We deliver meals in apartment estates and on campuses, and couriers lose most of their time on the last few hundred metres. We want a sidewalk delivery robot that drives itself from the shop to the door.

1. Volume: 50 robots a year.
2. Cargo: 20 kg. A meal bag of 340 × 250 × 220 mm must fit upright, and hot food must still be hot after a half-hour trip. The loading edge is no higher than 750 mm.
3. Speed: walking pace (1 m/s) among people and on slopes, and at least 3.5 m/s on clear paths. Four hours at walking pace on one charge.
4. Ground: slopes of 10° and ledges of 20 mm at walking pace, fully loaded.
5. Size up to 1 m height: at most 850 mm long, and 700 mm wide with the wheels in any position. It must turn round within a 900 mm circle.
6. Mass: at most 120 kg empty.
7. Weather: driven in rain, IP54.
8. Power failure: it stops from 3.5 m/s within 2.5 m on the level and stays put on any slope. One person can then push it for 10 minutes.
9. Handover: the bay opens by itself within 5 s, stays locked on the way, and can't crush fingers. Our staff can open it without power.
10. Drivers must see it behind parked cars, so something must show at least 1.1 m above the ground.
11. It runs on 48 V and charges from our depot's chargers (54.6 V, 10 A).
12. It carries our navigation kit: a spinning scanner 84 mm across and 54 mm high on top, a flat scanner 45 mm square low at each end, cameras to front and rear, and a computer of 180 × 124 × 58 mm.
13. Cost: at most 30,000 euros each, with all tools spread over the first 100 robots.
14. The maker builds special vehicles. It has machining, sheet-metal and assembly shops, and buys castings, forgings, mouldings, extrusions, formed and printed plastics, gears, springs, heat treatment and electronics from outside.

The designer's answer:

**What the street asks of a wheel**

I plan for 108 kg empty, so 128 kg loaded. On 10° gravity pulls with 128 × 9.81 × sin 10° = 218 N. Rolling drag of about 2 % adds 25 N. The robot must also turn almost within its own length, which settles the layout before anything else.

**Six driven wheels, the corner ones steered**

Six wheels carry 209 N each. The cheap way to turn them is to skid. At 0.8 friction the four end wheels, 203 mm from the middle axle, resist with 4 × 209 × 0.8 × 0.203 = 136 N m. Across a 488 mm track that asks 7.9 N m of every wheel in every turn, more than twice what the slope needs, and it wears the tyres. So the four corner wheels steer. Their kingpins stand 181 mm out, and a turn on the spot needs atan(203/181) = 48°. The stops allow 50° inward and 40° outward.

**The motor goes into the wheel**

A motor in the chassis would need a shaft joint that bends 50° while the wheel also moves up and down. A gearless motor inside each 170 mm wheel avoids that joint. The slope needs 243 × 0.085 / 6 = 3.4 N m, and the motor gives 4 N m steadily and 12 at its peak. At 450 rpm the robot runs at 4.0 m/s.

A 20 mm ledge meets the tyre with a lever of 55 mm. With 209 N on the wheel that is 11.5 N m as the climb starts. Its own motor gives 12 at its peak, and the other wheels push.

The axle is fixed and hollow for the motor's lead. It is 42CrMo4, clamped in a milled 6061 knuckle by an M12 × 1 nut. At 16.5 kN one clamped face alone holds about 0.12 × 16,500 × 0.009 = 18 N m, more than the motor's peak. A spring-applied 6 N m brake sits in the knuckle.

**Steering from beside the kingpin**

With the wheel brake on, turning a standing wheel takes 0.8 × 209 × 0.063 = 10.5 N m. A motor on top of the kingpin would be simplest. But the upper pivot block rises to 199 mm at full bump, the deck starts at 246 mm, and the motor is 110 mm long. So it stands beside the kingpin and drives through gears of 18, 35 and 34 teeth: 8 N m becomes 13.9 after losses. Tooth flanks see about 1,000 MPa, hence case-hardened 16MnCr5.

A kerb can hit harder than the gearbox bears. The last gear therefore sits on a tolerance ring that slips at 32 N m, or about 510 N at the tyre. The angle sensor reads the post inside that ring and stays true after a slip. Each steered block holds one crossed roller bearing, because its arm pivots 25 mm to one side and tilts it.

**Fifty millimetres of travel**

A single swing arm of 85 mm would tilt the kingpin through the whole 36° of its swing. Two parallel arms keep it upright and give 30 mm up and 20 mm down. They are milled from 7075 and end in lined rod ends, which need no grease. A 90 N/mm spring moves 0.43 times as far as the wheel, so the wheel feels 17 N/mm. The 20 kg load sinks the body by 196 / (6 × 17) = 1.9 mm.

**A steel spine with the bay on top**

The steering units need the sides, so the chassis is a box only 124 mm wide, of 4 mm laser-cut and bent steel. The battery slides into it and keeps the weight low. A 5 mm steel deck divides the wet running gear from the dry electronics. The front wall is steel, as it holds tapped threads and the lid drive. The rear wall, face plate, shelf and top frame are 3 mm aluminium to save mass.

The bay is a moulded foam tub with 20 mm walls. Its mouth is 390 × 295 mm, its depth 252 mm, and draft narrows it to about 377 × 282 mm at the floor.

**Skins at fifty a year**

Injection moulds for eight large shells, at perhaps 40,000 euros each, would add 3,200 euros to each of the first 100 robots, over a tenth of the price. Thermoformed ASA and ABS need only simple forms. In return, every shell needs draft, has one wall thickness and can hold no threads. Printed nylon blocks with threaded inserts are bonded behind. Small intricate covers are printed too. The roof overhangs the front cameras.

**A lid that gives way**

The lid weighs about 2 kg with its centre some 290 mm from the hinge: 5.7 N m. A worm gear motor of 3.5 N m drives it through 18:46 teeth and gives 8.5. Gas struts would lift it but couldn't lower it; the worm does both and holds the lid anywhere. Soft sensing edges on the lid and along the roof seam reverse it. A ring that slips at 15 N m lets a hand force it. The latch claw's throat is concentric with its pivot, so a pull on the lid can't turn it. A cord behind the rear end wall opens the claw without power.

**Power, stopping and leads**

One contact of the stop button breaks the brakes' 24 V directly; the other drops the 48 V contactor. Six brakes give 6 × 6 / 0.085 = 424 N, or 3.3 m/s². A buffer battery of 1.1 Ah holds all brakes open at 3.4 A for about a quarter of an hour, for pushing. If a full battery refuses braking current, a 250 W resistor takes it; 10° at 1 m/s gives at most 218 W.

The leads of each wheel unit hang in slack loops and end in one plug under the deck.

Swapped plugs on the power board could put 48 V on the safety board. So each of its six plugs needs a coding of its own, two of four key slots, which gives just six pairs. All six must also be a size larger than the safety board's plugs, so that they don't fit there. The model has neither yet.

**Building and mending it**

Spine first, then the wheel units, each finished on the bench. Deck, electronics, battery, walls, tub and rim follow, then rear panel, lid, roof and lidar, then the front and side shells and end plates. A wheel unit comes off with its plug, two arm bolts and the damper's upper screw; at the corners the end plate comes off first, as it stands in the way of the arm bolts.

**Check against the brief**

- Cargo: met; bag and 20 kg fit, loading edge 660 mm of the 750 allowed. Heat: to be tested.
- Speed: missed. It reaches 4.0 m/s, but the lower rod ends bear kerbs only up to about 1.5 m/s.
- Four hours: to be tested. Electronics 108 W, brakes 82 W and driving about 50 W suggest 4.7 hours from 1,250 Wh after losses.
- Slope: met, 3.4 of 4 N m; the brakes hold 424 N against 218.
- Ledges: to be tested. At rest the lowest points, the eyes of the lower rod ends, clear only 21 mm; at full bump the end plates clear about 5. A strike may slip the steering ring by some degrees. Hard braking pitches the body by about 2.4° and lowers the front edge from 36 to about 24 mm, or 22 with the cargo's 2 mm of sag.
- Size: met; 752 mm long (limit 850), 592 mm wide with wheels turned and 602 at full bump (limit 700), circle about 785 mm (limit 900).
- Mass: met, 108 kg against 120.
- IP54: to be tested.
- Stopping: 1.9 m plus 0.35 m for a 0.1 s delay; to be tested.
- Pushing: missed. The brakes stay open for long enough, but on 10° the loaded robot then pulls away with 218 − 25 = 193 N, so it needs a handle with a grip switch that lets the brakes close when released. The handle must fit within the 850 mm and the 900 mm turning circle. Still to be worked out are a footing that bears the pull, as only 3 mm sheet stands behind the rear panel, a sealed way in for the switch's lead, and a place that leaves the rear camera its view.
- Handover: opens in 3.6 s with the latch and stays locked on the way, met; finger safety to be tested. Opening it without power takes a tool, since the cord hangs behind the rear end plate, which must come off first. Whether that suits your staff is still to be asked; if not, the cord's end must move to a locked opening that they can reach.
- Visibility: met, 1.25 m where 1.1 is asked.
- Supply and navigation kit: met. The pack gives 48 V, and the charging socket bears 60 V and 20 A against the chargers' 54.6 V and 10 A. The 84 × 54 mm scanner sits on top, a 45 mm one low at each end, cameras look to front and rear, and the 180 × 124 × 58 mm computer hangs on the front wall.
- Cost: not costed; parts, labour and tools must be priced against the 30,000 euros before release. Formed shells, printed covers, bent sheet and bought drives serve it.

Weak spots: the lower rod ends' threads are overloaded by kerbs taken above about 1.5 m/s and need inspection. A break at speed could send the robot into a passer-by, so the lower arms need stronger rod ends and thicker legs to hold them, worked out for a kerb at 4 m/s. Neither may reach lower than now, as the eyes clear a 20 mm ledge by only 1 mm. The springs have a fatigue margin of only about 1.25. That stays open until their wire and shot peening are specified and the margin is worked out again; if it is still thin, they need a thicker wire and more coils, which keep the rate at 90 N/mm.

For the buyer: the model below still has the weaker rod ends, no handle and no coded plugs. Please don't release it for building until all three are put right.

design.py (build123d, millimetres) builds the pieces and their assembly, and ends with product, the parts list, where each made piece names the folder of its shop programs. Part 1 of 5:

FILE: design.py
"""Dilly sidewalk delivery robot: six sprung hub-motor wheels, four of them steered, under a cargo body with a powered lid.

The robot drives toward +y. Its right side is +x, and the origin lies on the floor between the middle wheels.
"""

import math
from functools import cache

from build123d import *


# ---------------------------------------------------------------- sizes of the skin
# A plan is (half width, front, rear, corner radius); its sides and ends are shallow arcs.
SIDE_R, END_R = 3200, 1000
WALL = 3  # formed shells and printed covers
GAP = 0.8  # between neighbouring shells
BOND = 0.15  # adhesive line
WHITE_PLAN = (268, 337, -380, 95)
DARK_PLAN = (258, 321, -358, 102)
ROOF_PLAN = (265, 363, -366, 114)
BELLY_Z, BELLY_R, SHOULDER_R = 490, 1150, 3600  # the white shells' widest line, and their crown below and above it
TUCK, CURL, CURL_R = 11.2, 84, 40  # they lean in by TUCK, then curl under
WHITE_TOP, WHITE_CORNER = 637, 54
SKIRT_STEP, SKIRT_R, SKIRT_DRAFT = 1.3, 5, 3
SKIRT_Z = 623  # where the upper rim ends behind the white shells
FLANK_BULB, FLANK_TAIL = (6.2, 8.5), (2, 13.5)  # thickness and height of the seal on it
SEAM_Y = 187
SILL_Z, SILL_CORNER, WINDOW_HALF, WINDOW_LEAN = 488, 36, 246, 8  # display opening; its half width runs along the face
SIDE_EDGE = ((-275, 583), (-272, 420), (-246, 205))  # rear edge of a side panel (y, z)
DARK_TOP, DARK_BOTTOM, REAR_EDGE, WINDOW_EDGE = 652, 234, -215, 224
STEP_Z = (446, 468)  # the rear panel steps out between these heights
TAIL_ROWS = ((238, 188, -297), (262, 206, -308), (290, 218, -312), (330, 227, -315), (385, 235, -317), (STEP_Z[0], 239, -318))  # z, half width, rear
TAIL_CORNER, BELLY_FRONT = 40, 274
ROOF_Z, ROOF_LIP = 655, 6
ROOF_ROWS = ((5, 664), (22, 675.5), (48, 690), (80, 703), (115, 713.5), (155, 721.5), (200, 726.5), (245, 729), (285, 730.2), (320, 730.6))  # in from the ends, z
LID_SEAM = ((0, 269, 0), (100, 266, 4), (185, 255, 14), (230, 233, 38), (258, 205, 48), (280, 180, 48))  # x, y, how far it has turned back
LID_GAP = 2
STRIP_NOSE, STRIP_FOOT, STRIP_T = 4, 10, 2  # the sensing edges of lid and front roof
HINGE_Y, HINGE_Z = 230, 692
CRADLE_W, NOTCH_Y = 92, 176
HUMP_BACK, HUMP_R = 193, 36
LIDAR_AT, LIDAR_TILT, LIDAR_D, LIDAR_H = (0, 312, 705), 30, 84, 54
CAMERA_Z, SIDE_CAMERA, STEREO_Z, STEREO_BASE = 581, (-49, 573), 514, 120
LENS_HOLES = (38, 0, CAMERA_Z), (20, *SIDE_CAMERA), (20, STEREO_BASE / 2, STEREO_Z), (20, -STEREO_BASE / 2, STEREO_Z)
EYE_X, EYE_Z, EYE_SIZE = 144, 577, 104
FITTING_Z, FITTING_HOLES = 577, (44, 24)  # stop button and flag socket, both on the seam
FLAG_X, FLAG_LEAN, FLAG_TURN, FLAG_ROD, SOCKET_D = -271, 4.5, -19, 555, 54
PANEL_SCREWS = ((240, 440), (210, 266))  # x, z at the side panels' rear edges
LAMP_AT, LAMP_TURN = (152, -321), 10
HEADLAMP_X, HEADLAMP_W, HEADLAMP_Y, HEADLAMP_Z = 125, 56, (276, 292), 227
PLATE_W, PLATE_R, PLATE_Z, PLATE_Y, PLATE_BACK = 170, 30, (36, 272), (285, 322), 247
POD_W, POD_Z, POD_Y = 88, (124, 176), 328

# ---------------------------------------------------------------- sizes of the running gear
# A wheel station has its origin on the floor under the kingpin, with x pointing outboard.
WIDTH, AXLE_PITCH, KINGPIN_X, WHEEL_X = 550, 203, 181, 63
TYRE_R, TYRE_W, RIM_R, TREAD_GROOVES = 85, 50, 66, 30
TREAD_WAVES, TREAD_SWING = 15, 1.5  # the middle groove
AXLE_Z = TYRE_R
COVER_R, COVER_FACE_R = 72, 51
MAGNET_R, AIR_GAP_R, STACK, SLOTS, POLES = 58, 52.25, 26, 18, 20  # hub motor
HUB_SCREW_R, HUB_SCREWS = 62, 6
WHEEL_BEARINGS, SEAT_R = (-27, 11), 15.995  # two 6002 in 32 M7 seats, from the tyre's middle
AXLE_D, AXLE_FLATS, AXLE_BORE_END, LEAD_SLOT, LEAD_OUT = 15, 13, -8, (-20, -3), (-19, -6)  # the lead ends at this y and z
BARREL_R, BARREL_X, BRAKE_X, NUT_X, SEAL_SEAT = 42, (-27, 36), 11, -19, 8.3
AXLE_FLANGE, AXLE_WASHER, FLATS_PLAY = (21, 5), (13, 24, 2.5), 0.2  # the nut clamps the knuckle between flange and washer
WASHER_X = NUT_X + AXLE_WASHER[2]
AXLE_RELIEF = (WASHER_X - 1, WASHER_X + 1)  # the flats start behind it, short of the washer
BOSS_PITCH, BOSS_Y, BRAKE_SCREW_R, BRAKE_LEAD = 16, 44, 30, 21
KINGPIN_SEAT, KINGPIN_SPACER, DOWEL_X = 39.5, 8.5, -18
KINGPIN_RELIEF, KINGPIN_END = (-22.5, -19), -35.7
KINGPIN_SEAL, POST_SEAL = (25, 32, 4), (30, 37, 4)  # shaft, seat and width
LINK, LINK_HANG, LINK_T, LINK_BEVEL = 85, 20, 14, 4
LINK_STARTS = (19.5, 22)  # from a pivot to the lower and the upper arm; the lower carries the strut, so its shanks stand out as little as they can
SHANK_D, SHANK_PITCH, LOCK_NUT = 10, 1.25, (16, 5)  # the rod ends' thread; flats and height of its nut
WEB_START, STRUT_AT, STRUT_DROP, LUG_Y, LUG_R = 18, 41, 14, (-19, 16.5), 8  # along and under an arm, from its outer pivot
DROOP, BUMP = 15, 21  # degrees of the links, 50 mm in all
BLOCK_HALF, BALL_W = 22.5, 12
LINK_Y = BLOCK_HALF + BALL_W / 2
LOWER_BLOCK_Z, UPPER_BLOCK_Z = (24, 42), (128, 168)
OUTER_X, OUTER_Z = -25, (33, 149)
INNER_X = OUTER_X - LINK * math.cos(math.radians(LINK_HANG))
INNER_Z = tuple(z + LINK * math.sin(math.radians(LINK_HANG)) for z in OUTER_Z)
ARMS = [Location((OUTER_X, 0, z), (0, LINK_HANG - 90, 0)) for z in OUTER_Z]
DAMPER_FOOT, DAMPER_HEAD, FORK_X = (ARMS[0] * Pos(-STRUT_DROP, 0, STRUT_AT)).position, Vector(-82, 0, 217), 20
SPRING_D, SPRING_WIRE, SPRING_COILS, SPRING_FITTED, SPRING_FREE, SPRING_START = 38, 6, 4.5, 72, 75.4, 42  # 90 N/mm, 17 N/mm at the wheel
SPRING_GUIDE, COLLAR_THREAD, HELPER_H, DAMPER_CAN = 25, 24, 6, 100
TOE_IN, TOE_OUT = 50, 40  # 48.3 degrees of toe-in turn the robot on the spot
MODULE, LID_MODULE, BACKLASH, GEAR_W = 1.25, 1, 0.08, 8
FIXED_TEETH, IDLER_TEETH, PINION_TEETH, LID_TEETH = 34, 35, 18, 46
GEAR_LINE = 84  # degrees from outboard to the steering motor
MOTOR_D, MOTOR_L, MOTOR_PILOT, PLUG_HOLE, PLUG_LEAD, PAD_Y = 42, 110, 25, 22, (22, -20), 102
NECK_D, POST_D, STOP_R = 50, 26, 24
HOUSING_Z, CASE_Z, GEAR_Z, CAP_Z, CROSS_PIN_Z = 58, (177, 192), 182, 200, 160
CASE_SCREWS, CAP_SCREW = ((28.5, 56), (28, 95)), (-17, 23)
FLUTE_Z, FLUTE_W, FLUTE_START, FLUTE_CUTTER, FLUTE_L = (146, 159), 6, (47.5, 62), 32, 50
ENCODER_SIZE, ENCODER_SCREWS, ENCODER_LEAD = 24, ((0, -8.5), (0, 8.5)), (-8, 0, 196)
SLEEVE_AT, CUP_SIZE = (-12.5, *ENCODER_LEAD[1:]), (14, 6)

# ---------------------------------------------------------------- sizes of chassis and body frame
CHASSIS_HALF, CHASSIS_END, CHASSIS_Z, CHASSIS_T, FLANGE_X = 62, 270, 50, 4, 96
BULKHEAD_T, BATTERY_HALF, BATTERY_Z, BATTERY_SCREW = 12, 45, (68, 226), (51.5, 125)
TOWER_SCREW_Z, BELLY_SCREW_X = (100, 150, 200), 30
END_SCREW_Y, END_SCREW_Z = 256, (165, 205)
DECK_Z, DECK_T, FRAME_T = 246, 5, 3
ALUMINIUM_BEND = 4  # inner radius in rear wall, face plate and shelf
FLOOR_Z, FRAME_TOP = DECK_Z + DECK_T, DARK_TOP - WALL - FRAME_T
FRONT_WALL_Y, REAR_WALL_Y, FACE_Y, TAIL_Y = 148, -211, 280, -310  # the faces that look away from the tub
SHELF_Z, SHELF_T, TUB_HALF, TUB_Y, TUB_WALL = 374, 3, 195, (-180, 115), 20  # 27 litres
LINER_Z, LINER_T, ARM_X, ARM_FOOT_Y, ARM_SCREW_X = 657.6, 2.5, (49, 60), 172, (69, 84)
CHEEK_X, CHEEK_T, LID_GEAR_X, CLUTCH_D, CLUTCH_PIN = 20, 4, -26, 20, 8
LATCH_Y, CLAW_Z, STRIKER_Z, KERB_H = -280, 606, 634, 3
HOOK_PAST = 9  # degrees that the claw reaches past the striker before its lead-in starts
LID_PINION_Z = HINGE_Z - LID_MODULE * (LID_TEETH + PINION_TEETH) / 2
FLAG_SEAT, STOP_SEAT, WING_X = 250, 247, 231
LAMP_BOARD, LAMP_BOARD_Z, LAMP_SCREWS = (60, 20), 478, (-25, 25)
POD_SEAT_Y, POD_SCREWS, LOW_LIDAR_Y = 297, ((-25, 165), (25, 165)), 301


def pairs(*spots):
    """Each spot on the right, and its twin on the left."""
    return [(side * x, *rest) for x, *rest in spots for side in (1, -1)]


# Screws and passages, all: (x, y) in level plates, (x, z) in upright ones
DECK_BOLTS = pairs(*[(82, y) for y in (-232, -75, 75, 232)])
FOOT_SCREWS = pairs((150, FRONT_WALL_Y - 20), (150, REAR_WALL_Y + 20), (42, FACE_Y - 20))
SHELL_SCREWS = pairs((104, 252), (104, -255), (172, 95))  # front shell, rear panel, side panels
RIM_SCREWS = pairs((200, FRONT_WALL_Y + 17), (200, REAR_WALL_Y - 17), (165, FACE_Y - 20), (55, TAIL_Y + 20), (115, -310))
ROOF_SCREWS = pairs((34, 261), (78, 296))  # cradle, front roof
SHELF_SCREWS, WING_SCREWS, CHEEK_SCREWS = pairs((190, SHELF_Z - 18)), pairs((239, 553), (239, 601)), pairs((42, 598), (42, 624))
ANTENNA_HOLE, RADIO_ANTENNAS, SEAM_LEAD = [(106, 272)], pairs((165, -275)), (-106, 268)
RIM_LEADS, RIM_LEAD_HOLE = [*ANTENNA_HOLE, *RADIO_ANTENNAS, SEAM_LEAD], 12  # an SMA or a two-pole plug passes
RIM_SLEEVE, RIM_SLEEVE_HOLE = (5.3, 8.5, 14, 1), 10  # bore, shank, flange and its thickness
LAMP_SOCKETS, DRAINS, SMALL_THREAD, LAMP_PLUG_LEAD = pairs((HEADLAMP_X - 3, 248)), pairs((176, 66), (124, -160)), 12, (12, 16)
RIM_INSET, DECK_TAIL, DECK_INSET = 7, (195, BELLY_FRONT, -302, TAIL_CORNER), 8
DECK_EDGE, DECK_SEAL_INSET = [(110, 284, 40), (212, 255, 70), (218, 0, 200), (214, REAR_WALL_Y - 1, 4)], 33.5
TUB_PEGS, PEG_D, TUB_SEAL, TUB_GASKET_T = [(x, sum(TUB_Y) / 2 + v) for x in (-130, 0, 130) for v in (-75, 75)], 50, 9, 4
NUT_HOLE, NUT_SIZE, NUT_SHANK = {4: 5.5, 5: 6.5, 6: 8}, {4: (7, 3.2), 5: (8, 4), 6: (10, 5)}, 1.8  # press-in nuts; a size is (flats, height)
RIM_OPENINGS = ((TUB_HALF, TUB_Y, 30), (42, (204, 254), 5), (16, (LATCH_Y - 25, LATCH_Y + 14), 5))
SOCKET_X, SOCKET_Y = -66, (103, 55)  # in a corner station, in a middle one
SOCKET_THREAD, SOCKET_TOP, PLUG_Z = 25, FLOOR_Z + 3, 200
POWER_GLAND_AT, POWER_CORES, LIDAR_GLANDS, GLAND_THREAD, GLAND_H = (0, -236), (4.2, -4.2), ((28, 232), (36, -240)), 16, 24
LOW_LIDAR_LEAD = 5
CORD_AT, CORD_SLEEVE = (-28, -256), (1.6, 6, 10)
SPEAKER_AT, CHOPPER_AT, RESISTOR_AT, SOUND_SLOTS = (124, 42), (-124, 42), (0, 184), 4
DRIVER_Y, SERVO_DRIVER_AT, CONTACTOR_AT, FUSE_BLOCK_AT = (67, -32, -131), (180, 0), (180, -115), (-180, -115)
MAIN_SWITCH_AT, CHARGE_AT, RELEASE_AT = (142, -248), (-140, -263), (-140, -227)  # all three are reached from under the tail
VENTS, VENT_SLOTS, FILTER_H, FAN_SIZE = pairs((140, 198)), 6, 10, (80, 25)  # inlet and outlet
POWER_BOARD_AT, SAFETY_BOARD_AT, BOARD_SIZE, BOARD_LIFT = (-115, 360), (115, 360), (120, 80), 8
COMPUTER_Z, CONVERTER_AT, LID_DRIVER_Z, ROUTER_Z, BUFFER_AT = 480, (160, 480), 360, 500, (-140, 578)
BOARD_HOLES, BOARD_CORNER, TERMINAL_ROW = pairs((55, 35), (55, -35)), 2, 33
BOARD_HOLE, ENCODER_HOLE, LAMP_HOLE = 3.2, 2.2, 2.4
SENSOR_BOARD_AT, SENSOR_BOARD, SENSOR_HOLES = (140, 570), (100, 56), pairs((45, 23), (45, -23))


def plug_row(v, **places):
    """Plugs along one edge of a board, by name."""
    return {name.replace("_", " "): (u, v) for name, u in places.items()}


POWER_PLUGS = plug_row(-TERMINAL_ROW, live=-40, charger=-20, switched=40) | plug_row(TERMINAL_ROW, logic=-40, precharge=-20, servo=40)
SENSOR_PLUGS = plug_row(-21, supply=-32, safety=-14, fan=0, router=14, computer=30) | plug_row(21, right_eye=-14, left_eye=0, lidar=14)
SAFETY_PLUGS = {
    **plug_row(TERMINAL_ROW, supply=44, computer=32, stop=17, flag=3, seam_strip=-8, lid_strip=-19, precharge=-30, brake_supply=-43),
    **plug_row(-TERMINAL_ROW, contactor=42, lid_sensor=28, latch=16, left_lamp=5, right_lamp=-5, left_headlamp=-15, right_headlamp=-25, enable=-35),
    **{name: (-53, v) for name, v in (("left brakes", -19), ("right brakes", 1), ("release", 19))},
}


# ---------------------------------------------------------------- features used throughout
PITCH = {2: 0.4, 2.5: 0.45, 3: 0.5, 4: 0.7, 5: 0.8, 6: 1, 8: 1.25, 12: 1.75}
UP, DOWN, RIGHT, LEFT, AHEAD, BACK = (0, 0, 1), (0, 0, -1), (1, 0, 0), (-1, 0, 0), (0, 1, 0), (0, -1, 0)
ON_BASE = (Align.CENTER, Align.CENTER, Align.MIN)
BOTH = (1, -1)
CUT, KEEP = Mode.SUBTRACT, Mode.INTERSECT


def sin(degrees):
    return math.sin(math.radians(degrees))


def cos(degrees):
    return math.cos(math.radians(degrees))


def steps(first, last, count):
    return [first + (last - first) * k / (count - 1) for k in range(count)]


def facing(at, way):
    """The place at a point whose z points that way."""
    return Plane(at, z_dir=way).location


def block(xs, ys, zs, mode=Mode.ADD):
    """A box between two values on each axis; one number stands for minus and plus itself."""
    spans = [sorted(s) if isinstance(s, tuple) else (-s, s) for s in (xs, ys, zs)]
    with Locations(tuple(s[0] for s in spans)):
        Box(*(s[1] - s[0] for s in spans), align=Align.MIN, mode=mode)


def boss(d, length, points, way=UP, mode=Mode.ADD):
    with Locations(*[facing(p, way) for p in points]):
        Cylinder(d / 2, length, align=ON_BASE, mode=mode)


def drill(d, depth, points, way=DOWN, lead=0.0):
    """Holes from these points; lead is the width of a 45 degree lead-in or countersink."""
    boss(d, depth, points, way, CUT)
    if lead:
        with Locations(*[facing(p, way) for p in points]):
            Cone(d / 2 + lead, d / 2, lead, align=ON_BASE, mode=CUT)


def tap(d, depth, points, way=DOWN):
    """Blind tapped holes, drilled three pitches deeper."""
    drill(d, depth, points, way)
    drill(round(d - PITCH[d], 1), depth + 3 * PITCH[d], points, way)


def outline(points, plane=Plane.XY):
    """A closed sketch through corners (u, v) or (u, v, radius)."""
    with BuildSketch(plane) as sketch:
        with BuildLine():
            Polyline(*[p[:2] for p in points], close=True)
        make_face()
        for corner in (p for p in points if len(p) > 2):
            fillet(sketch.vertices().sort_by_distance((*corner[:2], 0))[0], corner[2])
    return sketch.sketch


def rounded(us, vs, radius, plane=Plane.XY):
    (u0, u1), (v0, v1) = (sorted(s) if isinstance(s, tuple) else (-s, s) for s in (us, vs))
    return outline([(u0, v0, radius), (u1, v0, radius), (u1, v1, radius), (u0, v1, radius)], plane)


def symmetric(half):
    """Corners on the right, followed by their mirror images."""
    return [*half, *[(-p[0], *p[1:]) for p in half[::-1] if p[0]]]


def turned(profile, mode=Mode.ADD):
    """Revolves corners (radius, z) about z."""
    revolve(outline(profile, Plane.XZ), Axis.Z, mode=mode)


def level(z):
    return Plane.XY.offset(z)


def across(y):
    """The plane at y with x and z as its axes; it faces the rear."""
    return Plane.XZ.offset(-y)


def along(x):
    """The plane at x with y and z as its axes; it faces right."""
    return Plane.YZ.offset(x)


def largest(shape):
    return max(shape.solids(), key=lambda s: s.volume)


def mirrored(shape, plane=Plane.YZ):
    with BuildPart() as other:
        add(shape.mirror(plane))
    return other.part


# ---------------------------------------------------------------- the bodies that the skin is cut from
def plan_arcs(size, inset=0.0):
    """The right half of a plan, from front to rear, as five arcs (centre, radius, first angle, last angle)."""
    half, front, rear, corner = size
    side, ends = Vector(half - SIDE_R, 0), []
    for end, way in ((Vector(0, front - END_R), 1), (Vector(0, rear + END_R), -1)):
        a, b, line = SIDE_R - corner, END_R - corner, end - side
        foot = (a * a - b * b + line.length**2) / (2 * line.length)
        centre = side + line.normalized() * foot + Vector(-line.Y, line.X).normalized() * way * math.sqrt(a * a - foot * foot)
        ends.append((end, centre, *(math.degrees(math.atan2(v.Y, v.X)) for v in (centre - end, centre - side))))
    (nose, front_corner, a, b), (tail, rear_corner, d, c) = ends
    arcs = (nose, END_R, 90, a), (front_corner, corner, a, b), (side, SIDE_R, b, c), (rear_corner, corner, c, d), (tail, END_R, d, -90)
    return [(centre, radius - inset, first, last) for centre, radius, first, last in arcs]


def plan(size, z, inset=0.0):
    """A plan's outline at a height."""
    right = [[c + Vector(r * cos(t), r * sin(t), z) for t in steps(a, b, 3)] for c, r, a, b in plan_arcs(size, inset)]
    left = [[Vector(-p.X, p.Y, z) for p in arc[::-1]] for arc in right[::-1]]
    arcs = [(left[4][0], right[0][0], right[0][2]), *right[1:4], (right[4][0], right[4][2], left[0][2]), *left[1:4]]
    return Wire([Edge.make_three_point_arc(*arc) for arc in arcs])


def lofted(*bands):
    """One solid of several lofts, each starting where the one before ends."""
    sides = [face for band in bands for face in Shell.make_loft(band).faces()]
    return Solid(Shell([Face(bands[0][0]), *sides, Face(bands[-1][-1])])).fix()


@cache
def white_body(inset=0.0):
    """The belly that the front shell and the side panels are part of."""
    knee_in, knee_z = BELLY_R - (BELLY_R - CURL_R) * cos(TUCK), BELLY_Z - (BELLY_R - CURL_R) * sin(TUCK)
    curl = [(knee_z - (CURL_R - inset) * sin(a), knee_in - (CURL_R - inset) * cos(a)) for a in steps(CURL, TUCK, 7)]
    under = [(curl[0][0] - 32 * cos(CURL), curl[0][1] + 32 * sin(CURL)), curl[0]]
    belly = [(BELLY_Z - (BELLY_R - inset) * sin(a), BELLY_R - (BELLY_R - inset) * cos(a)) for a in steps(TUCK, 0, 5)]
    shoulder = [(BELLY_Z + h, inset + h * h / (2 * SHOULDER_R)) for h in (52, 104, 156)]
    return lofted(*[[plan(WHITE_PLAN, *row) for row in band] for band in (under, curl, belly + shoulder)])


@cache
def dark_body(inset=0.0):
    """The core that the rear panel is part of: narrow below the step, full above it."""
    low, high = STEP_Z[0] + 0.52 * inset, STEP_Z[1] + 0.62 * inset
    flank = Edge.make_spline([Vector(half, rear, z) for z, half, rear in TAIL_ROWS])
    more = lambda run, rise: inset * (math.hypot(1, run / rise) - 1)  # a leaning wall is thicker on the level
    between = [(p.Z, p.X - more(way.X, way.Z), p.Y + more(way.Y, way.Z)) for p, way in ((flank @ t, flank % t) for t in steps(0, 1, 19)[1:-1])]
    rows = [(TAIL_ROWS[0][0] + 0.4 * inset, *TAIL_ROWS[0][1:]), *between, (low, *TAIL_ROWS[-1][1:])]
    tail = [plan((half, BELLY_FRONT, rear, TAIL_CORNER), z, inset) for z, half, rear in [(215, *rows[0][1:]), *rows]]
    upper = [plan(DARK_PLAN, z, inset) for z in (high, DARK_TOP + 20)]
    return lofted(tail[:2], tail[1:], [tail[-1], upper[0]], upper)


@cache
def dark_band(inset, z0, z1):
    return Solid.extrude(Face(plan(DARK_PLAN, z0, inset)), (0, 0, z1 - z0))


@cache
def roof_body(inset=0.0):
    """The crowned roof: a short lip, a round edge and the dome, which rises faster at the sides than at the ends."""
    half, front, rear, corner = ROOF_PLAN
    dome = []
    for k, (d, z) in enumerate(ROOF_ROWS):
        before, after = ROOF_ROWS[max(k - 1, 0)], ROOF_ROWS[min(k + 1, len(ROOF_ROWS) - 1)]
        slope = math.degrees(math.atan2(after[1] - before[1], after[0] - before[0]))
        side = ROOF_ROWS[0][0] + 0.76 * (d - ROOF_ROWS[0][0])
        size = (half - side, front - d, rear + d, (corner - ROOF_ROWS[0][0]) * (half - side) / (half - ROOF_ROWS[0][0]))
        dome.append(plan(size, z - inset * cos(slope), inset * sin(slope)))
        if k == 0:
            centre = (z - ROOF_LIP * cos(slope), d + ROOF_LIP * sin(slope))
            edge = [(centre[0] + (ROOF_LIP - inset) * cos(a), centre[1] - (ROOF_LIP - inset) * sin(a)) for a in steps(80, slope, 4)[:-1]]
    lip = [(edge[0][0] - 12 * sin(80), edge[0][1] - 12 * cos(80)), edge[0]]
    return lofted([plan(ROOF_PLAN, *row) for row in lip], [*(plan(ROOF_PLAN, *row) for row in edge), dome[0]], dome)


def on_face(run, z):
    """Point and outward normal on the dark band, so far round from the middle of the face."""
    left, run = run < 0, abs(run)
    for centre, radius, first, last in plan_arcs(DARK_PLAN):
        angle = first - math.degrees(run / radius)
        if angle >= last:
            break
        run -= math.radians(first - last) * radius
    way = -1 if left else 1
    return Vector(way * (centre.X + radius * cos(angle)), centre.Y + radius * sin(angle), z), Vector(way * cos(angle), sin(angle))


@cache
def window_bevel(inset=0.0):
    """What is cut from the belly to leave the bevel round the display and along the top of the front shell."""
    rise = 90 - WINDOW_LEAN
    top_run = WINDOW_HALF + (WHITE_TOP - SILL_Z) * cos(rise) / sin(rise)
    half = outline([(0, SILL_Z), (WINDOW_HALF, SILL_Z, SILL_CORNER), (top_run, WHITE_TOP, WHITE_CORNER), (400, WHITE_TOP), (400, 700), (0, 700)])
    path = [e for e in half.edges().sort_by(Axis.X) if e.center().Y < WHITE_TOP + 1 and e.center().X > 1]
    bands = []
    for way, edge in [(-1, e) for e in path[:0:-1]] + [(0, path[0])] + [(1, e) for e in path[1:]]:
        if way:
            stations = sorted(((way * (edge @ t).X, (edge @ t).Y, abs((edge % t).X), abs((edge % t).Y)) for t in steps(0, 1, 6)))
        else:
            stations = [(run, SILL_Z, 1, 0) for run in steps(-edge.length, edge.length, 17)]
        band = []
        for run, z, flat, steep in stations:
            point, normal = on_face(run, z)
            white = Vector(normal.Y, -normal.X) * way * steep + Vector(DOWN) * flat
            slope = 1 - 0.5 * (z - SILL_Z) / (WHITE_TOP - SILL_Z)
            shift = inset * math.hypot(1, slope)
            band.append(Wire.make_polygon([point + normal * n + white * w for n, w in ((-26, shift - 26 * slope), (30, shift + 30 * slope), (30, -31), (-26, -31))]))
        bands.append(band)
    return lofted(*bands)


@cache
def front_body(inset=0.0, core=-BOND, back=SEAM_Y + GAP / 2):
    """The belly ahead of the seam, less the face and its bevel."""
    with BuildPart() as body:
        add(white_body(inset))
        block(300, (back, 400), (200, 700), KEEP)
        add(dark_band(core, SILL_Z - 8 - inset, 700), mode=CUT)
        add(window_bevel(inset), mode=CUT)
    return largest(body.part)


@cache
def side_body(inset=0.0, front=SEAM_Y - GAP / 2):
    """The belly's right flank behind the seam, bevelled along its top and rear edges."""
    sections = []
    for x in (150, 280):
        top, back = WHITE_TOP + 0.5 * (252.5 - x) - 1.12 * inset, 0.3 * (x - 238) + 1.04 * inset
        (y0, z0), middle, low = ((y + back, z) for y, z in SIDE_EDGE)
        with BuildSketch(along(x)) as section:
            with BuildLine():
                crest = ThreePointArc((222, top - 1), (0, top + 2.7), (y0 + WHITE_CORNER - inset, top - 1))
                rear = ThreePointArc((y0, top - WHITE_CORNER + inset), middle, low)
                Spline(crest @ 1, rear @ 0, tangents=(crest % 1, rear % 0), tangent_scalars=(1.17, 1.17))
                Polyline(low, (222, low[1]), crest @ 0)
            make_face()
        sections.append(section.sketch)
    with BuildPart() as body:
        loft(sections)
        add(white_body(inset), mode=KEEP)
        block((165, 300), (-400, front), (200, 700), KEEP)
    return largest(body.part)


def roof_front_part(shift):
    """Sketch of all that lies ahead of the lid's seam."""
    half = [(x + shift * sin(turn), y + shift * cos(turn)) for x, y, turn in LID_SEAM]
    with BuildSketch(level(600)) as part:
        with BuildLine():
            seam = Spline(*[(-x, y) for x, y in half[:0:-1]], *half)
            Polyline(seam @ 1, (half[-1][0], 400), (-half[-1][0], 400), seam @ 0)
        make_face()
    return part.sketch


def belly_opening():
    return Solid.extrude(Face(plan((TAIL_ROWS[0][1], BELLY_FRONT, -300, TAIL_CORNER), 215, -GAP)), (0, 0, 25))


def lamp_place(side, z):
    return Location((side * LAMP_AT[0], LAMP_AT[1], z), (0, 0, side * LAMP_TURN))


# ---------------------------------------------------------------- formed shells
def make_front_shell():
    with BuildPart() as shell:
        add(front_body())
        add(front_body(WALL, 4, SEAM_Y - 5), mode=CUT)
        add(dark_band(-1, SILL_Z - 20, SILL_Z - 7), mode=CUT)
        add(belly_opening(), mode=CUT)
        for side, d in zip(BOTH, FITTING_HOLES):
            drill(d, 30, [(side * 275, SEAM_Y, FITTING_Z)], (-side, 0, 0))
    return shell.part


def side_panel(fitting_d):
    with BuildPart() as panel:
        add(side_body())
        block((170, 300), 400, (200, 700), KEEP)
        add(side_body(WALL, SEAM_Y + 20), mode=CUT)
        add(dark_body(-GAP), mode=CUT)
        drill(fitting_d, 30, [(275, SEAM_Y, FITTING_Z)], LEFT)
        drill(9, 60, [(x, -290, z) for x, z in PANEL_SCREWS], AHEAD)
    return panel.part


def make_right_panel():
    return side_panel(FITTING_HOLES[0])


def make_left_panel():
    return mirrored(side_panel(FITTING_HOLES[1]))


def make_rear_panel():
    with BuildPart() as panel:
        add(dark_body())
        block(300, (-400, REAR_EDGE), (DARK_BOTTOM, DARK_TOP), KEEP)
        add(dark_body(WALL), mode=CUT)
        drill(38, 20, [(0, -370, CAMERA_Z)], AHEAD)
        with BuildSketch(across(-300)):
            with Locations(*pairs((LAMP_AT[0], STEP_Z[0] + 10))):
                SlotOverall(62, 11)  # behind the tail lamps
        extrude(amount=50, mode=CUT)
    return panel.part


def make_display_window():
    centre, radius, *_ = plan_arcs(DARK_PLAN, WALL / 2)[1]
    end = math.degrees(math.asin((WINDOW_EDGE - centre.Y) / radius))
    inner, outer = (centre + Vector(cos(end), sin(end)) * (radius + step) for step in (-10, 10))  # its ends are square to the sheet
    with BuildPart() as window:
        add(dark_band(0, SILL_Z - 12, DARK_TOP))
        extrude(outline(symmetric([(inner.X, inner.Y), (outer.X, outer.Y), (outer.X, 400)])), 700, UP, mode=KEEP)
        add(dark_band(WALL, 400, 700), mode=CUT)
        for d, x, z in LENS_HOLES:
            drill(d, 30, [(x, 330, z)], BACK)
    return window.part


@cache
def rim_body(inset=0.0):
    edge = [(DARK_TOP - SKIRT_R + (SKIRT_R - inset) * sin(a), SKIRT_STEP + SKIRT_R - (SKIRT_R - inset) * cos(a)) for a in steps(SKIRT_DRAFT, 90, 5)]
    skirt = [(edge[0][0] - 30, edge[0][1] - 30 * sin(SKIRT_DRAFT)), edge[0]]
    return lofted(*[[plan(DARK_PLAN, *row) for row in band] for band in (skirt, edge)])


def make_upper_rim():
    with BuildPart() as ends:
        block(300, (WINDOW_EDGE - GAP, 400), (600, 700))
        block(300, (-400, REAR_EDGE + GAP), (600, 700))
        add(dark_band(RIM_INSET, 590, 710), mode=CUT)
        fillet([e for e in ends.edges().filter_by(Axis.Z) if abs(e.center().X) < 290 and abs(e.center().Y) < WINDOW_EDGE], 4)
    with BuildPart() as rim:
        add(rim_body())
        block(300, 400, (SKIRT_Z, 700), KEEP)
        add(rim_body(WALL), mode=CUT)
        add(ends.part, mode=CUT)
        for xs, ys, radius in RIM_OPENINGS:
            extrude(rounded(xs, ys, radius, level(DARK_TOP + 1)), 6, DOWN, mode=CUT)
        for d, spots in ((6, ROOF_SCREWS), (RIM_SLEEVE_HOLE, RIM_SCREWS), (RIM_LEAD_HOLE, RIM_LEADS)):
            drill(d, 6, [(x, y, DARK_TOP + 1) for x, y in spots])
    return rim.part


def make_rim_sleeve():
    """Takes a screw's preload past the plastic rim to the top frame; its flange keeps the rim down and lets it expand"""
    bore, shank, collar, thickness = RIM_SLEEVE
    with BuildPart() as sleeve:
        turned([(bore / 2, 0), (shank / 2 - 0.3, 0), (shank / 2, 0.3), (shank / 2, WALL), (collar / 2, WALL), (collar / 2, WALL + thickness), (bore / 2, WALL + thickness)])
    return sleeve.part


@cache
def make_right_flank_seal():
    """A P-profile on the rim's skirt. The white shells squeeze its bulb, and the side panel's top edge its tail, each by about 30 %"""
    (width, height), (tail, top) = FLANK_BULB, FLANK_TAIL
    profile = [(0, 0), (width, 0, 3), (width, height, 3), (tail, height), (tail, top), (0, top)]  # out from the skirt, up from its edge
    skirt = lambda up: SKIRT_STEP - BOND - (DARK_TOP - SKIRT_R - SKIRT_Z - up) * sin(SKIRT_DRAFT)
    with BuildPart() as seal:
        for centre, radius, first, last in plan_arcs(DARK_PLAN)[1:3]:
            start = Plane(centre + Vector(0, 0, SKIRT_Z), x_dir=(cos(last), sin(last), 0), z_dir=(sin(last), -cos(last), 0))
            revolve(outline([(radius - skirt(up) + out, up, *rest) for out, up, *rest in profile], start), Axis(centre, UP), first - last)
        block(300, (REAR_EDGE + GAP, WINDOW_EDGE - GAP), (600, 700), KEEP)
        block(300, (SEAM_Y, 400), (SKIRT_Z + height, 700), CUT)
    return seal.part


def make_left_flank_seal():
    return mirrored(make_right_flank_seal())


def edge_seal(size, insets, ys, z, thickness):
    """A sponge strip on the edge of a level plate, which a shell squeezes as it is pushed home"""
    with BuildPart() as seal:
        for inset, mode in zip(insets, (Mode.ADD, CUT)):
            extrude(Face(plan(size, z, inset)), thickness, UP, mode=mode)
        block(300, ys, (z - 1, z + thickness + 1), KEEP)
    return seal.part


def make_front_rim_seal():
    return edge_seal(DARK_PLAN, (1.4, RIM_INSET), (WINDOW_EDGE + 4, 400), FRAME_TOP, DARK_TOP - FRAME_TOP)


def make_rear_rim_seal():
    return edge_seal(DARK_PLAN, (1.4, RIM_INSET), (-400, REAR_EDGE - 4), FRAME_TOP, DARK_TOP - FRAME_TOP)


def make_tail_seal():
    return edge_seal(DECK_TAIL, (0.5, DECK_INSET), (-400, REAR_EDGE), DECK_Z, DECK_T)


def make_deck_seal():
    """Keeps wheel spray out between the deck and the white shells"""
    with BuildPart() as seal:
        extrude(Face(plan(WHITE_PLAN, DECK_Z, DECK_SEAL_INSET)), DECK_T, UP)
        extrude(outline(symmetric(DECK_EDGE), level(DECK_Z)), DECK_T, UP, mode=CUT)
        block(300, (REAR_WALL_Y + 4, 400), (200, 300), KEEP)
    return seal.part


@cache
def roof_shell():
    with BuildPart() as roof:
        add(roof_body())
        block(300, 400, (ROOF_Z, 800), KEEP)
        add(roof_body(WALL), mode=CUT)
    return roof.part


def make_front_roof():
    with BuildPart() as roof:
        add(roof_shell())
        extrude(roof_front_part(STRIP_NOSE), 200, UP, mode=KEEP)
    return roof.part


def make_lid_skin():
    with BuildPart() as skin:
        add(roof_shell())
        extrude(roof_front_part(-LID_GAP), 200, UP, mode=CUT)
        extrude(rounded(CRADLE_W / 2 + 1.5, (NOTCH_Y, 300), 5, level(600)), 200, UP, mode=CUT)
        block(300, 400, (600, ROOF_Z + STRIP_NOSE), CUT)
    return skin.part


def sensing_edge(beyond):
    """A soft switch whose nose is the edge of a roof sheet, and whose foot is stuck behind it; beyond gives all that lies so far in from the edge"""
    with BuildPart() as sheet:
        add(beyond(STRIP_NOSE - BOND))
        add(roof_body(WALL + BOND), mode=CUT)
    with BuildPart() as relief:
        add(roof_body(WALL))
        add(beyond(STRIP_NOSE - STRIP_T), mode=CUT)
    with BuildPart() as strip:
        add(roof_body())
        add(beyond(0), mode=KEEP)
        block(300, 400, (ROOF_Z, 800), KEEP)
        for cutter in (beyond(STRIP_FOOT), roof_body(WALL + STRIP_T), sheet.part, relief.part):
            add(cutter, mode=CUT)
    return strip.part


def make_pinch_strip():
    """The lid's lower edge, down both sides and across the rear."""
    with BuildPart() as strip:
        add(sensing_edge(lambda way: Solid.make_box(600, 800, 200, Plane((-300, -400, ROOF_Z + way)))))
        extrude(roof_front_part(-LID_GAP), 200, UP, mode=CUT)
    return strip.part


def make_seam_strip():
    """The front roof's rear edge, which the lid scissors against."""
    return sensing_edge(lambda way: Solid.extrude(roof_front_part(way).face(), (0, 0, 200)))


# ---------------------------------------------------------------- printed covers and fittings
LIDAR_PLACE = Location(LIDAR_AT, (-LIDAR_TILT, 0, 0))
LIDAR_SCREWS = [(x, y, 0) for x in (-24, 24) for y in (-14, 14)]
FLAG_PLACE = Location((FLAG_X, SEAM_Y, FITTING_Z), (FLAG_LEAN, 0, 0))
PLATE_LEAN = math.degrees(math.atan2(PLATE_Y[1] - PLATE_Y[0], PLATE_Z[1] - PLATE_Z[0]))


def hump_section(inset, front):
    """The cradle from the side: the lidar's ramp runs up into the hump over the hinge."""
    ramp = lambda y: LIDAR_AT[2] + ((LIDAR_AT[1] - y) * sin(LIDAR_TILT) - inset) / cos(LIDAR_TILT)
    back = HUMP_BACK + inset
    return [(front, DARK_TOP - inset), (front, ramp(front)), (back, ramp(back), HUMP_R - inset), (back, DARK_TOP - inset)]


def make_lidar_cradle():
    foot_front = LID_SEAM[0][1] - 2
    with BuildPart() as roof:
        add(roof_body(-0.3))
        block(60, (foot_front, 400), (600, 800), KEEP)
        block(60, (foot_front, 400), (600, ROOF_Z + 2))
    with BuildPart() as cradle:
        extrude(outline(hump_section(0, 365), along(0)), CRADLE_W / 2, both=True)
        with BuildSketch(Plane(LIDAR_PLACE)):
            with Locations((0, -150)):
                SlotCenterToCenter(300, CRADLE_W - 0.4, rotation=90)
        extrude(amount=150, both=True, mode=KEEP)
        add(roof.part, mode=CUT)
        extrude(outline(hump_section(WALL, foot_front - 12), along(0)), CRADLE_W / 2 - WALL, both=True, mode=CUT)
        extrude(rounded((HINGE_Y - 7, HINGE_Y + 7), (600, HINGE_Z + 7), 6.9, along(0)), 60, both=True, mode=CUT)  # goes over the hinge shaft
        back, front = RIM_OPENINGS[1][1]
        block(60, (back - 4.4, front + 2.4), (600, DARK_TOP + KERB_H + 0.3), CUT)  # over the kerb
        drill(6, 11, [(x, y, DARK_TOP) for x, y in ROOF_SCREWS[:2]], UP)
        way = -Plane(LIDAR_PLACE).z_dir
        seats = [(LIDAR_PLACE * Pos(p)).position for p in LIDAR_SCREWS]
        drill(3.4, 5, seats, way)
        drill(7, 30, [p + way * 5 for p in seats], way)
        with Locations(LIDAR_PLACE * Pos(0, -26, 0)):
            Box(12, 22, 18, mode=CUT)  # the lidar's plug
        drill(7, 50, [(LIDAR_PLACE * Pos(0, -26, -7)).position], -Plane(LIDAR_PLACE).y_dir)
    return cradle.part


def plate_body(inset):
    with BuildPart() as body:
        extrude(rounded(PLATE_W / 2 - inset, (PLATE_Z[0] + inset, PLATE_Z[1] - inset), PLATE_R - inset, across(PLATE_BACK - inset)), 100, AHEAD)
        split(bisect_by=Plane((0, PLATE_Y[0] - inset, PLATE_Z[0]), z_dir=(0, -cos(PLATE_LEAN), sin(PLATE_LEAN))))
        fillet(body.faces().sort_by(Axis.Y)[-1].edges(), 5 - inset)
    return body.part


def end_plate(shell):
    """The cover on an end of the chassis; its top is cut away to fit round the shell above it."""
    with BuildPart() as room:
        add(plate_body(WALL))
        block(100, 400, (0, 224), KEEP)
    with BuildPart() as plate:
        add(plate_body(0))
        add(room.part, mode=CUT)
        add(shell, mode=CUT)
        block(100, (200, BELLY_FRONT + 4), (227, 300), CUT)
        block(CHASSIS_HALF + 0.5, (200, CHASSIS_END + 1), (200, 300), CUT)
        block(CHASSIS_HALF - 2, (CHASSIS_END + 0.5, PLATE_Y[0] + 1), (CHASSIS_Z - 1, CHASSIS_Z + CHASSIS_T + 1))  # passes a knock on to the belly plate
        for side in BOTH:
            spots = [(side * PLATE_W / 2, END_SCREW_Y, z) for z in END_SCREW_Z]
            boss(15, PLATE_W / 2 - CHASSIS_HALF - 0.1, spots, (-side, 0, 0))
            drill(5.5, 30, spots, (-side, 0, 0))
        recess = lambda grow, top, y: outline(symmetric([(POD_W / 2 - 1 + grow, POD_Z[0] - 15 - grow, 10 + grow), (POD_W / 2 - 1 + grow, top)]), across(y))
        extrude(recess(2, POD_Z[0] - 0.4, CHASSIS_END + 3), 23, AHEAD)
        extrude(recess(0, POD_Z[0] + 30, CHASSIS_END + 5), 50, AHEAD, mode=CUT)  # the low lidar looks out here
        boss(10, 7, [(x, POD_SEAT_Y, z) for x, z in POD_SCREWS], AHEAD)
        drill(3.4, 20, [(x, POD_SEAT_Y, z) for x, z in POD_SCREWS], AHEAD)
    return plate.part


def make_front_plate():
    return end_plate(white_body(-GAP))


def make_rear_plate():
    return end_plate(dark_body(-GAP).rotate(Axis.Z, 180).split(level(DARK_BOTTOM - GAP)))


def make_sensor_pod():
    with BuildPart() as pod:
        extrude(rounded(POD_W / 2, (270, POD_Y), 14, level(POD_Z[0])), POD_Z[1] - POD_Z[0], UP)
        fillet(pod.edges().group_by(Axis.Z)[-1], 2)
        split(bisect_by=Plane((0, PLATE_Y[0], PLATE_Z[0]), z_dir=(0, cos(PLATE_LEAN), -sin(PLATE_LEAN))))
        block(POD_W / 2 - 1.4, (CHASSIS_END + 3, 306), (POD_Z[0], POD_Z[0] + 29.6))  # spigot
        block(23, (LOW_LIDAR_Y - 23, LOW_LIDAR_Y + 23), (100, POD_Z[0] + 24), CUT)
        drill(3.4, 8, [(x, CHASSIS_END + 3, POD_Z[0] + 12) for x in (-17, 17)], AHEAD)
        drill(8, 8, [(0, CHASSIS_END + 3, POD_Z[0] + 12)], AHEAD)
        drill(2.3, 18, [(x, 301, z) for x, z in POD_SCREWS], AHEAD)
    return pod.part


def make_camera_bezel():
    face = DARK_PLAN[1]
    with BuildPart() as bezel:
        for y, shrink in ((face - 6, 0), (face + 8, 10)):
            with BuildSketch(across(y)):
                with Locations((0, CAMERA_Z + 2)):
                    SlotOverall(146 - shrink, 92 - shrink)
        loft()
        fillet(bezel.faces().sort_by(Axis.Y)[-1].edges(), 2.5)
        with Locations(facing((0, face + 8, CAMERA_Z), AHEAD)):
            Cone(34, 27, 9, align=ON_BASE)
        with Locations(facing((SIDE_CAMERA[0], face + 8, SIDE_CAMERA[1]), AHEAD)):
            Cone(15, 13, 4, align=ON_BASE)
        add(dark_band(-BOND, 400, 700), mode=CUT)
        drill(38, 30, [(0, face + 17, CAMERA_Z)], BACK, 3.3)
        drill(18, 30, [(SIDE_CAMERA[0], face + 12, SIDE_CAMERA[1])], BACK, 1.3)
    return bezel.part


def make_stereo_bezel():
    face = DARK_PLAN[1]
    with BuildPart() as bezel:
        extrude(rounded(89, (STEREO_Z - 16, STEREO_Z + 16), 14, across(face + 3)), 12, BACK)
        fillet(bezel.faces().sort_by(Axis.Y)[-1].edges(), 1.5)
        extrude(rounded(84, (STEREO_Z - 12, STEREO_Z + 12), 10, across(face + 3)), 1, BACK, mode=CUT)
        extrude(rounded(STEREO_BASE / 2 - 14, (STEREO_Z - 8, STEREO_Z + 8), 2, across(face + 3)), 1, BACK)  # the pad between the lenses
        add(dark_band(-BOND, 400, 700), mode=CUT)
        drill(18, 12, [(s * STEREO_BASE / 2, face + 2, STEREO_Z) for s in BOTH], BACK, 0.5)
    return bezel.part


def make_rear_bezel():
    with BuildPart() as bezel:
        with Locations(facing((0, DARK_PLAN[2] + 2, CAMERA_Z), BACK)):
            Cone(27, 22, 10, align=ON_BASE)
        add(dark_band(-BOND, 400, 700), mode=CUT)
        drill(38, 20, [(0, DARK_PLAN[2] - 8, CAMERA_Z)], AHEAD, 0.5)
    return bezel.part


def make_drip_rail():
    """The low ridge that keeps rain off the rear camera."""
    with BuildPart() as rail:
        extrude(rounded(48, (CAMERA_Z + 45, CAMERA_Z + 52), 3.4, across(DARK_PLAN[2] - 3.5)), 7, AHEAD)
        add(dark_band(-BOND, 400, 700), mode=CUT)
    return rail.part

@cache
def make_right_tail_lens():
    with BuildPart() as posts:
        boss(7, LAMP_BOARD_Z - STEP_Z[0], [(lamp_place(1, STEP_Z[0]) * Pos(x, 0)).position for x in LAMP_SCREWS])
        add(dark_body(-1), mode=KEEP)
    with BuildPart() as lens:
        extrude(outline([(100, 463), (124, 449), (214, 448), (222, 465), (100, 465)], across(-284)), 90, BACK)
        add(dark_body(-2), mode=KEEP)
        add(dark_body(-BOND), mode=CUT)
        extrude(section(dark_body(-BOND), level(449.8), mode=Mode.PRIVATE), 5, DOWN, mode=CUT)  # blunts its lower edge
        extrude(section(dark_body(-2), level(464.2), mode=Mode.PRIVATE), 20, both=True, mode=KEEP)  # and its upper edge
        add(posts.part)
        drill(1.8, 8, [(lamp_place(1, LAMP_BOARD_Z) * Pos(x, 0)).position for x in LAMP_SCREWS])
    return lens.part


def make_left_tail_lens():
    return mirrored(make_right_tail_lens())


def make_headlamp():
    """A light bar whose adhesive pad follows the underside of the nose; it is drawn on the centre line."""
    with BuildPart() as lamp:
        extrude(rounded(HEADLAMP_W / 2, HEADLAMP_Y, 4, level(HEADLAMP_Z)), 16, UP)
        fillet(lamp.edges().group_by(Axis.Z)[0], 1.5)
        add(white_body(-BOND), mode=CUT)
    return lamp.part


def headlamp_place(side):
    centre = Pos(0, WHITE_PLAN[1] - END_R)
    return centre * Rot(0, 0, -side * math.degrees(HEADLAMP_X / (HEADLAMP_Y[0] - centre.position.Y))) * centre.inverse()


def make_flag_socket():
    with BuildPart() as socket:
        boss(SOCKET_D, 26, [(FLAG_X - 7, SEAM_Y, FITTING_Z)], RIGHT)
        fillet(socket.edges().sort_by(Axis.X)[0], 3.5)
        add(white_body(-0.3), mode=CUT)
        boss(22, -FLAG_X - FLAG_SEAT, [(FLAG_X, SEAM_Y, FITTING_Z)], RIGHT)  # spigot
        block((-FLAG_SEAT, -FLAG_SEAT - 8), (SEAM_Y + 8, SEAM_Y + 12), (FITTING_Z - 12, FITTING_Z + 12), CUT)  # its flat
        drill(6, 11, [(-FLAG_SEAT, SEAM_Y, FITTING_Z + 3)], LEFT)
        rod = Plane(FLAG_PLACE)
        drill(6.2, 30, [rod.origin], rod.z_dir)
        drill(4, 8, [rod.origin], -rod.z_dir)
        drill(4, -FLAG_X - FLAG_SEAT + 1, [(-FLAG_SEAT, SEAM_Y, FITTING_Z - 6)], LEFT)
    return socket.part


def make_flag_rod():
    with BuildPart() as rod:
        turned([(2, 0), (3, 0), (3, FLAG_ROD), (2, FLAG_ROD)])
    return rod.part


def make_pennant():
    """Ferrule, spine and two wings in a V; the origin is the rod's end."""
    with BuildPart() as pennant:
        for side in BOTH:
            wing = Plane((0, -8, 0), x_dir=(side * sin(20), -cos(20), 0), z_dir=(-cos(20), -side * sin(20), 0))
            extrude(outline([(0, 4), (150, 112, 4), (0, 118)], wing), 0.7, both=True)
        block(3, (-13, -6), (2, 118))
        turned([(0, -14), (7, -14), (9, -10), (9, 14), (0, 14)])
        drill(16.4, 110, [(0, 0, 14)], UP)
        drill(12.2, 10, [(0, 0, 14)])
        drill(4, 5, [(0, 0, 4)])
        drill(6.2, 14, [(0, 0, 0)])
    return pennant.part


def make_flag_lamp():
    with BuildPart() as lamp:
        turned([(0, 4), (6, 4), (6, 14), (8, 14), (8, 122, 4), (0, 122)])
    return lamp.part


def make_lidar():
    r = LIDAR_D / 2
    with BuildPart() as lidar:
        turned([(0, 0), (r + 1.5, 0), (r + 1.5, 4), (r - 1, 5), (r - 2, LIDAR_H - 6), (r, LIDAR_H - 5), (r, LIDAR_H, 2), (0, LIDAR_H)])
        drill(3, 7, LIDAR_SCREWS, UP)
        block(5, (-30, -18), (-8.5, 0))
    return lidar.part


# ---------------------------------------------------------------- standard parts
def make_ring(bore, outside, width):
    """Bearing rings, bushes, seals and spacers, standing on z = 0."""
    with BuildPart() as ring:
        turned([(bore / 2, 0), (outside / 2, 0), (outside / 2, width), (bore / 2, width)])
    return ring.part


def hexagon(flats, z0, z1, mode=Mode.ADD):
    with BuildSketch(level(z0)) as section:
        RegularPolygon(flats / 2, 6, major_radius=False)
    extrude(section.sketch, z1 - z0, mode=mode)


@cache
def make_screw(standard, d, length):
    """ISO 4762 cap screw, ISO 7380 button head, ISO 10642 countersunk screw or a tapping screw."""
    r, tip = d / 2, [(0, -length), (0.38 * d, -length), (d / 2, 0.12 * d - length)]
    with BuildPart() as screw:
        if standard == "ISO4762":
            head, top = {2: 1.9, 3: 2.75, 4: 3.5, 5: 4.25, 6: 5, 8: 6.5}[d], d
            turned([*tip, (r, 0), (head, 0), (head, top), (0, top)])
        elif standard == "ISO10642":
            top = 0
            turned([*tip, (r, -0.62 * d), (1.12 * d, 0), (0, 0)])
        elif standard == "TAPPING":
            head, top = 0.95 * d, 0.83 * d
            turned([(0, -length), (0.1 * d, -length), (r, 0.8 * d - length), (r, 0), (head, 0), (head, 0.48 * d), (0.62 * d, top), (0, top)])
        else:
            head, top = (0.875 if d > 5 else 0.95) * d, 0.55 * d
            turned([*tip, (r, 0), (head, 0), (head, 0.15 * top), (0.75 * head, 0.65 * top), (0.42 * head, top), (0, top)])
        hexagon(0.6 * d, top, top - 0.35 * d, CUT)
    return screw.part


def make_shoulder_screw(length):
    """ISO 7379, 8 mm shoulder, M6; its origin is the shoulder's end."""
    top = length + 5.5
    with BuildPart() as screw:
        turned([(0, top), (5.98, top), (6.5, top - 0.52), (6.5, length), (3.76, length), (3.76, length - 2), (4, length - 2), (4, 0.24), (3.76, 0), (2.29, 0), (2.29, -2.6), (3, -2.6), (3, -10.4), (2.4, -11), (0, -11)])
        hexagon(4, top, top - 3.3, CUT)
    return screw.part


def make_nut(d, flats, height):
    with BuildPart() as nut:
        hexagon(flats, 0, height)
        drill(d, height, [(0, 0, 0)], UP)
    return nut.part


def make_pivot_nut():
    """ISO 7040 M8."""
    with BuildPart() as nut:
        add(make_nut(8, 13, 6.8))
        turned([(4, 6.8), (6.1, 6.8), (6.1, 8.3), (5.2, 9.2), (4, 9.2)])
    return nut.part


def make_pin(d, length):
    with BuildPart() as pin:
        Cylinder(d / 2, length, align=ON_BASE)
        chamfer(pin.edges().filter_by(GeomType.CIRCLE), 0.3)
    return pin.part


def make_spring_pin(d, length, taper):
    """ISO 8752, as it sits in its hole; it runs down from z = 0."""
    with BuildPart() as pin:
        with Locations((0, 0, -length / 2)):
            Cylinder(d / 2, length)
            chamfer(pin.edges().filter_by(GeomType.CIRCLE), taper, 0.1 * d)
            Cylinder(0.3 * d, length, mode=CUT)
        block(0.06 * d, (-d, 0), (-length, 0), CUT)
    return pin.part


def make_press_nut(d, flats, height):
    """Its knurled shank points down into the sheet."""
    with BuildPart() as nut:
        hexagon(flats, 0, height)
        boss(NUT_HOLE[d], NUT_SHANK, [(0, 0, 0)], DOWN)
        drill(d, height + NUT_SHANK, [(0, 0, height)])
    return nut.part


def make_insert():
    with BuildPart() as insert:
        turned([(2.5, 0), (3, 0), (3, -8), (2.5, -8)])
    return insert.part


def make_hinge_bush():
    with BuildPart() as bush:
        turned([(6.02, -CHEEK_T), (7.03, -CHEEK_T), (7.03, 0), (10, 0), (10, 1), (6.02, 1)])
    return bush.part


def make_circlip(bore, outside, thickness, lugs):
    """DIN 471 or 472 as it sits in its groove, with the plier lugs on the circle lugs."""
    spots = pairs((3.4, -math.sqrt(lugs**2 / 4 - 3.4**2), 0))
    with BuildPart() as clip:
        add(make_ring(bore, outside, thickness))
        boss(3.6, thickness, spots)
        block(1.8, (0, -outside), 5, CUT)
        drill(1.7, thickness, spots, UP)
    return clip.part


def make_shaft_seal():
    """50 x 72 x 8; its back lies on z = 0, and its lip faces the wet side."""
    r, room, w = 25, 11, 8
    ring = [(0.93, 0), (1, 0.1), (1, 0.9), (0.93, 1), (0.76, 1), (0.72, 0.95), (0.72, 0.28)]
    lip = [(0.3, 0.28), (0.25, 0.42), (0.3, 0.56), (0.3, 0.76), (0.36, 0.8), (0.36, 0.88), (0.3, 0.95), (0.23, 0.95), (0, 0.72), (0.205, 0.28), (0.22, 0)]
    with BuildPart() as seal:
        turned([(r + a * room, b * w) for a, b in ring] + [(r + a * w, b * w) for a, b in lip])
        with Locations((0, 0, 0.66 * w)):
            Torus(r + 0.34 * w, 0.07 * w)  # garter spring
    return seal.part


def make_lip_seal(shaft, seat, width):
    """A sealing ring without a spring; its flat back lies on z = 0, flush with its seat's mouth, so that no water stands on it"""
    r, outside = shaft / 2, seat / 2
    with BuildPart() as seal:
        turned([(r, 0), (outside, 0), (outside, width - 0.4), (outside - 0.4, width), (outside - 1.2, width), (outside - 1.2, 1.4), (r + 0.8, 1.4), (r, 0.5)])
    return seal.part


def make_deck_fitting(inside, nose_d, nose):
    """A socket or switch that screws into the deck, M25 x 1.5; its nose points up."""
    with BuildPart() as fitting:
        boss(SOCKET_THREAD, inside, [(0, 0, 0)], DOWN)
        hexagon(28, 0, 4)
        boss(nose_d, nose, [(0, 0, 0)])
    return fitting.part


def make_coupling(length):
    """A plug or cap on the M23 x 1 nose of a socket, in the socket's axes."""
    with BuildPart() as plug:
        turned([(11.5, 5), (13.5, 5), (13.5, 17), (11, 18), (11, length, 1), (0, length), (0, 14), (11.5, 14)])
    return plug.part


def make_small_fitting(inside, nose):
    """An M8 socket or a drain that screws into the deck, M12 x 1.5; its nose points up."""
    with BuildPart() as fitting:
        boss(SMALL_THREAD, inside, [(0, 0, 0)], DOWN)
        hexagon(14, 0, 3)
        boss(8, nose, [(0, 0, 0)])
    return fitting.part


def make_drain():
    """Its mouth lies flush with the deck, and its valve lets water out and none in"""
    with BuildPart() as drain:
        add(make_small_fitting(DECK_T, 6))
        drill(6, DECK_T + 5, [(0, 0, -DECK_T)], UP)
    return drain.part


def make_lamp_plug():
    """An angled plug in its socket's axes; the lead leaves along x."""
    reach, z = LAMP_PLUG_LEAD
    with BuildPart() as plug:
        turned([(4, 4), (5.5, 4), (5.5, 11), (4.5, 11), (4.5, z + 4.5, 2), (0, z + 4.5), (0, 10), (4, 10)])
        boss(6, reach, [(0, 0, z)], RIGHT)
    return plug.part
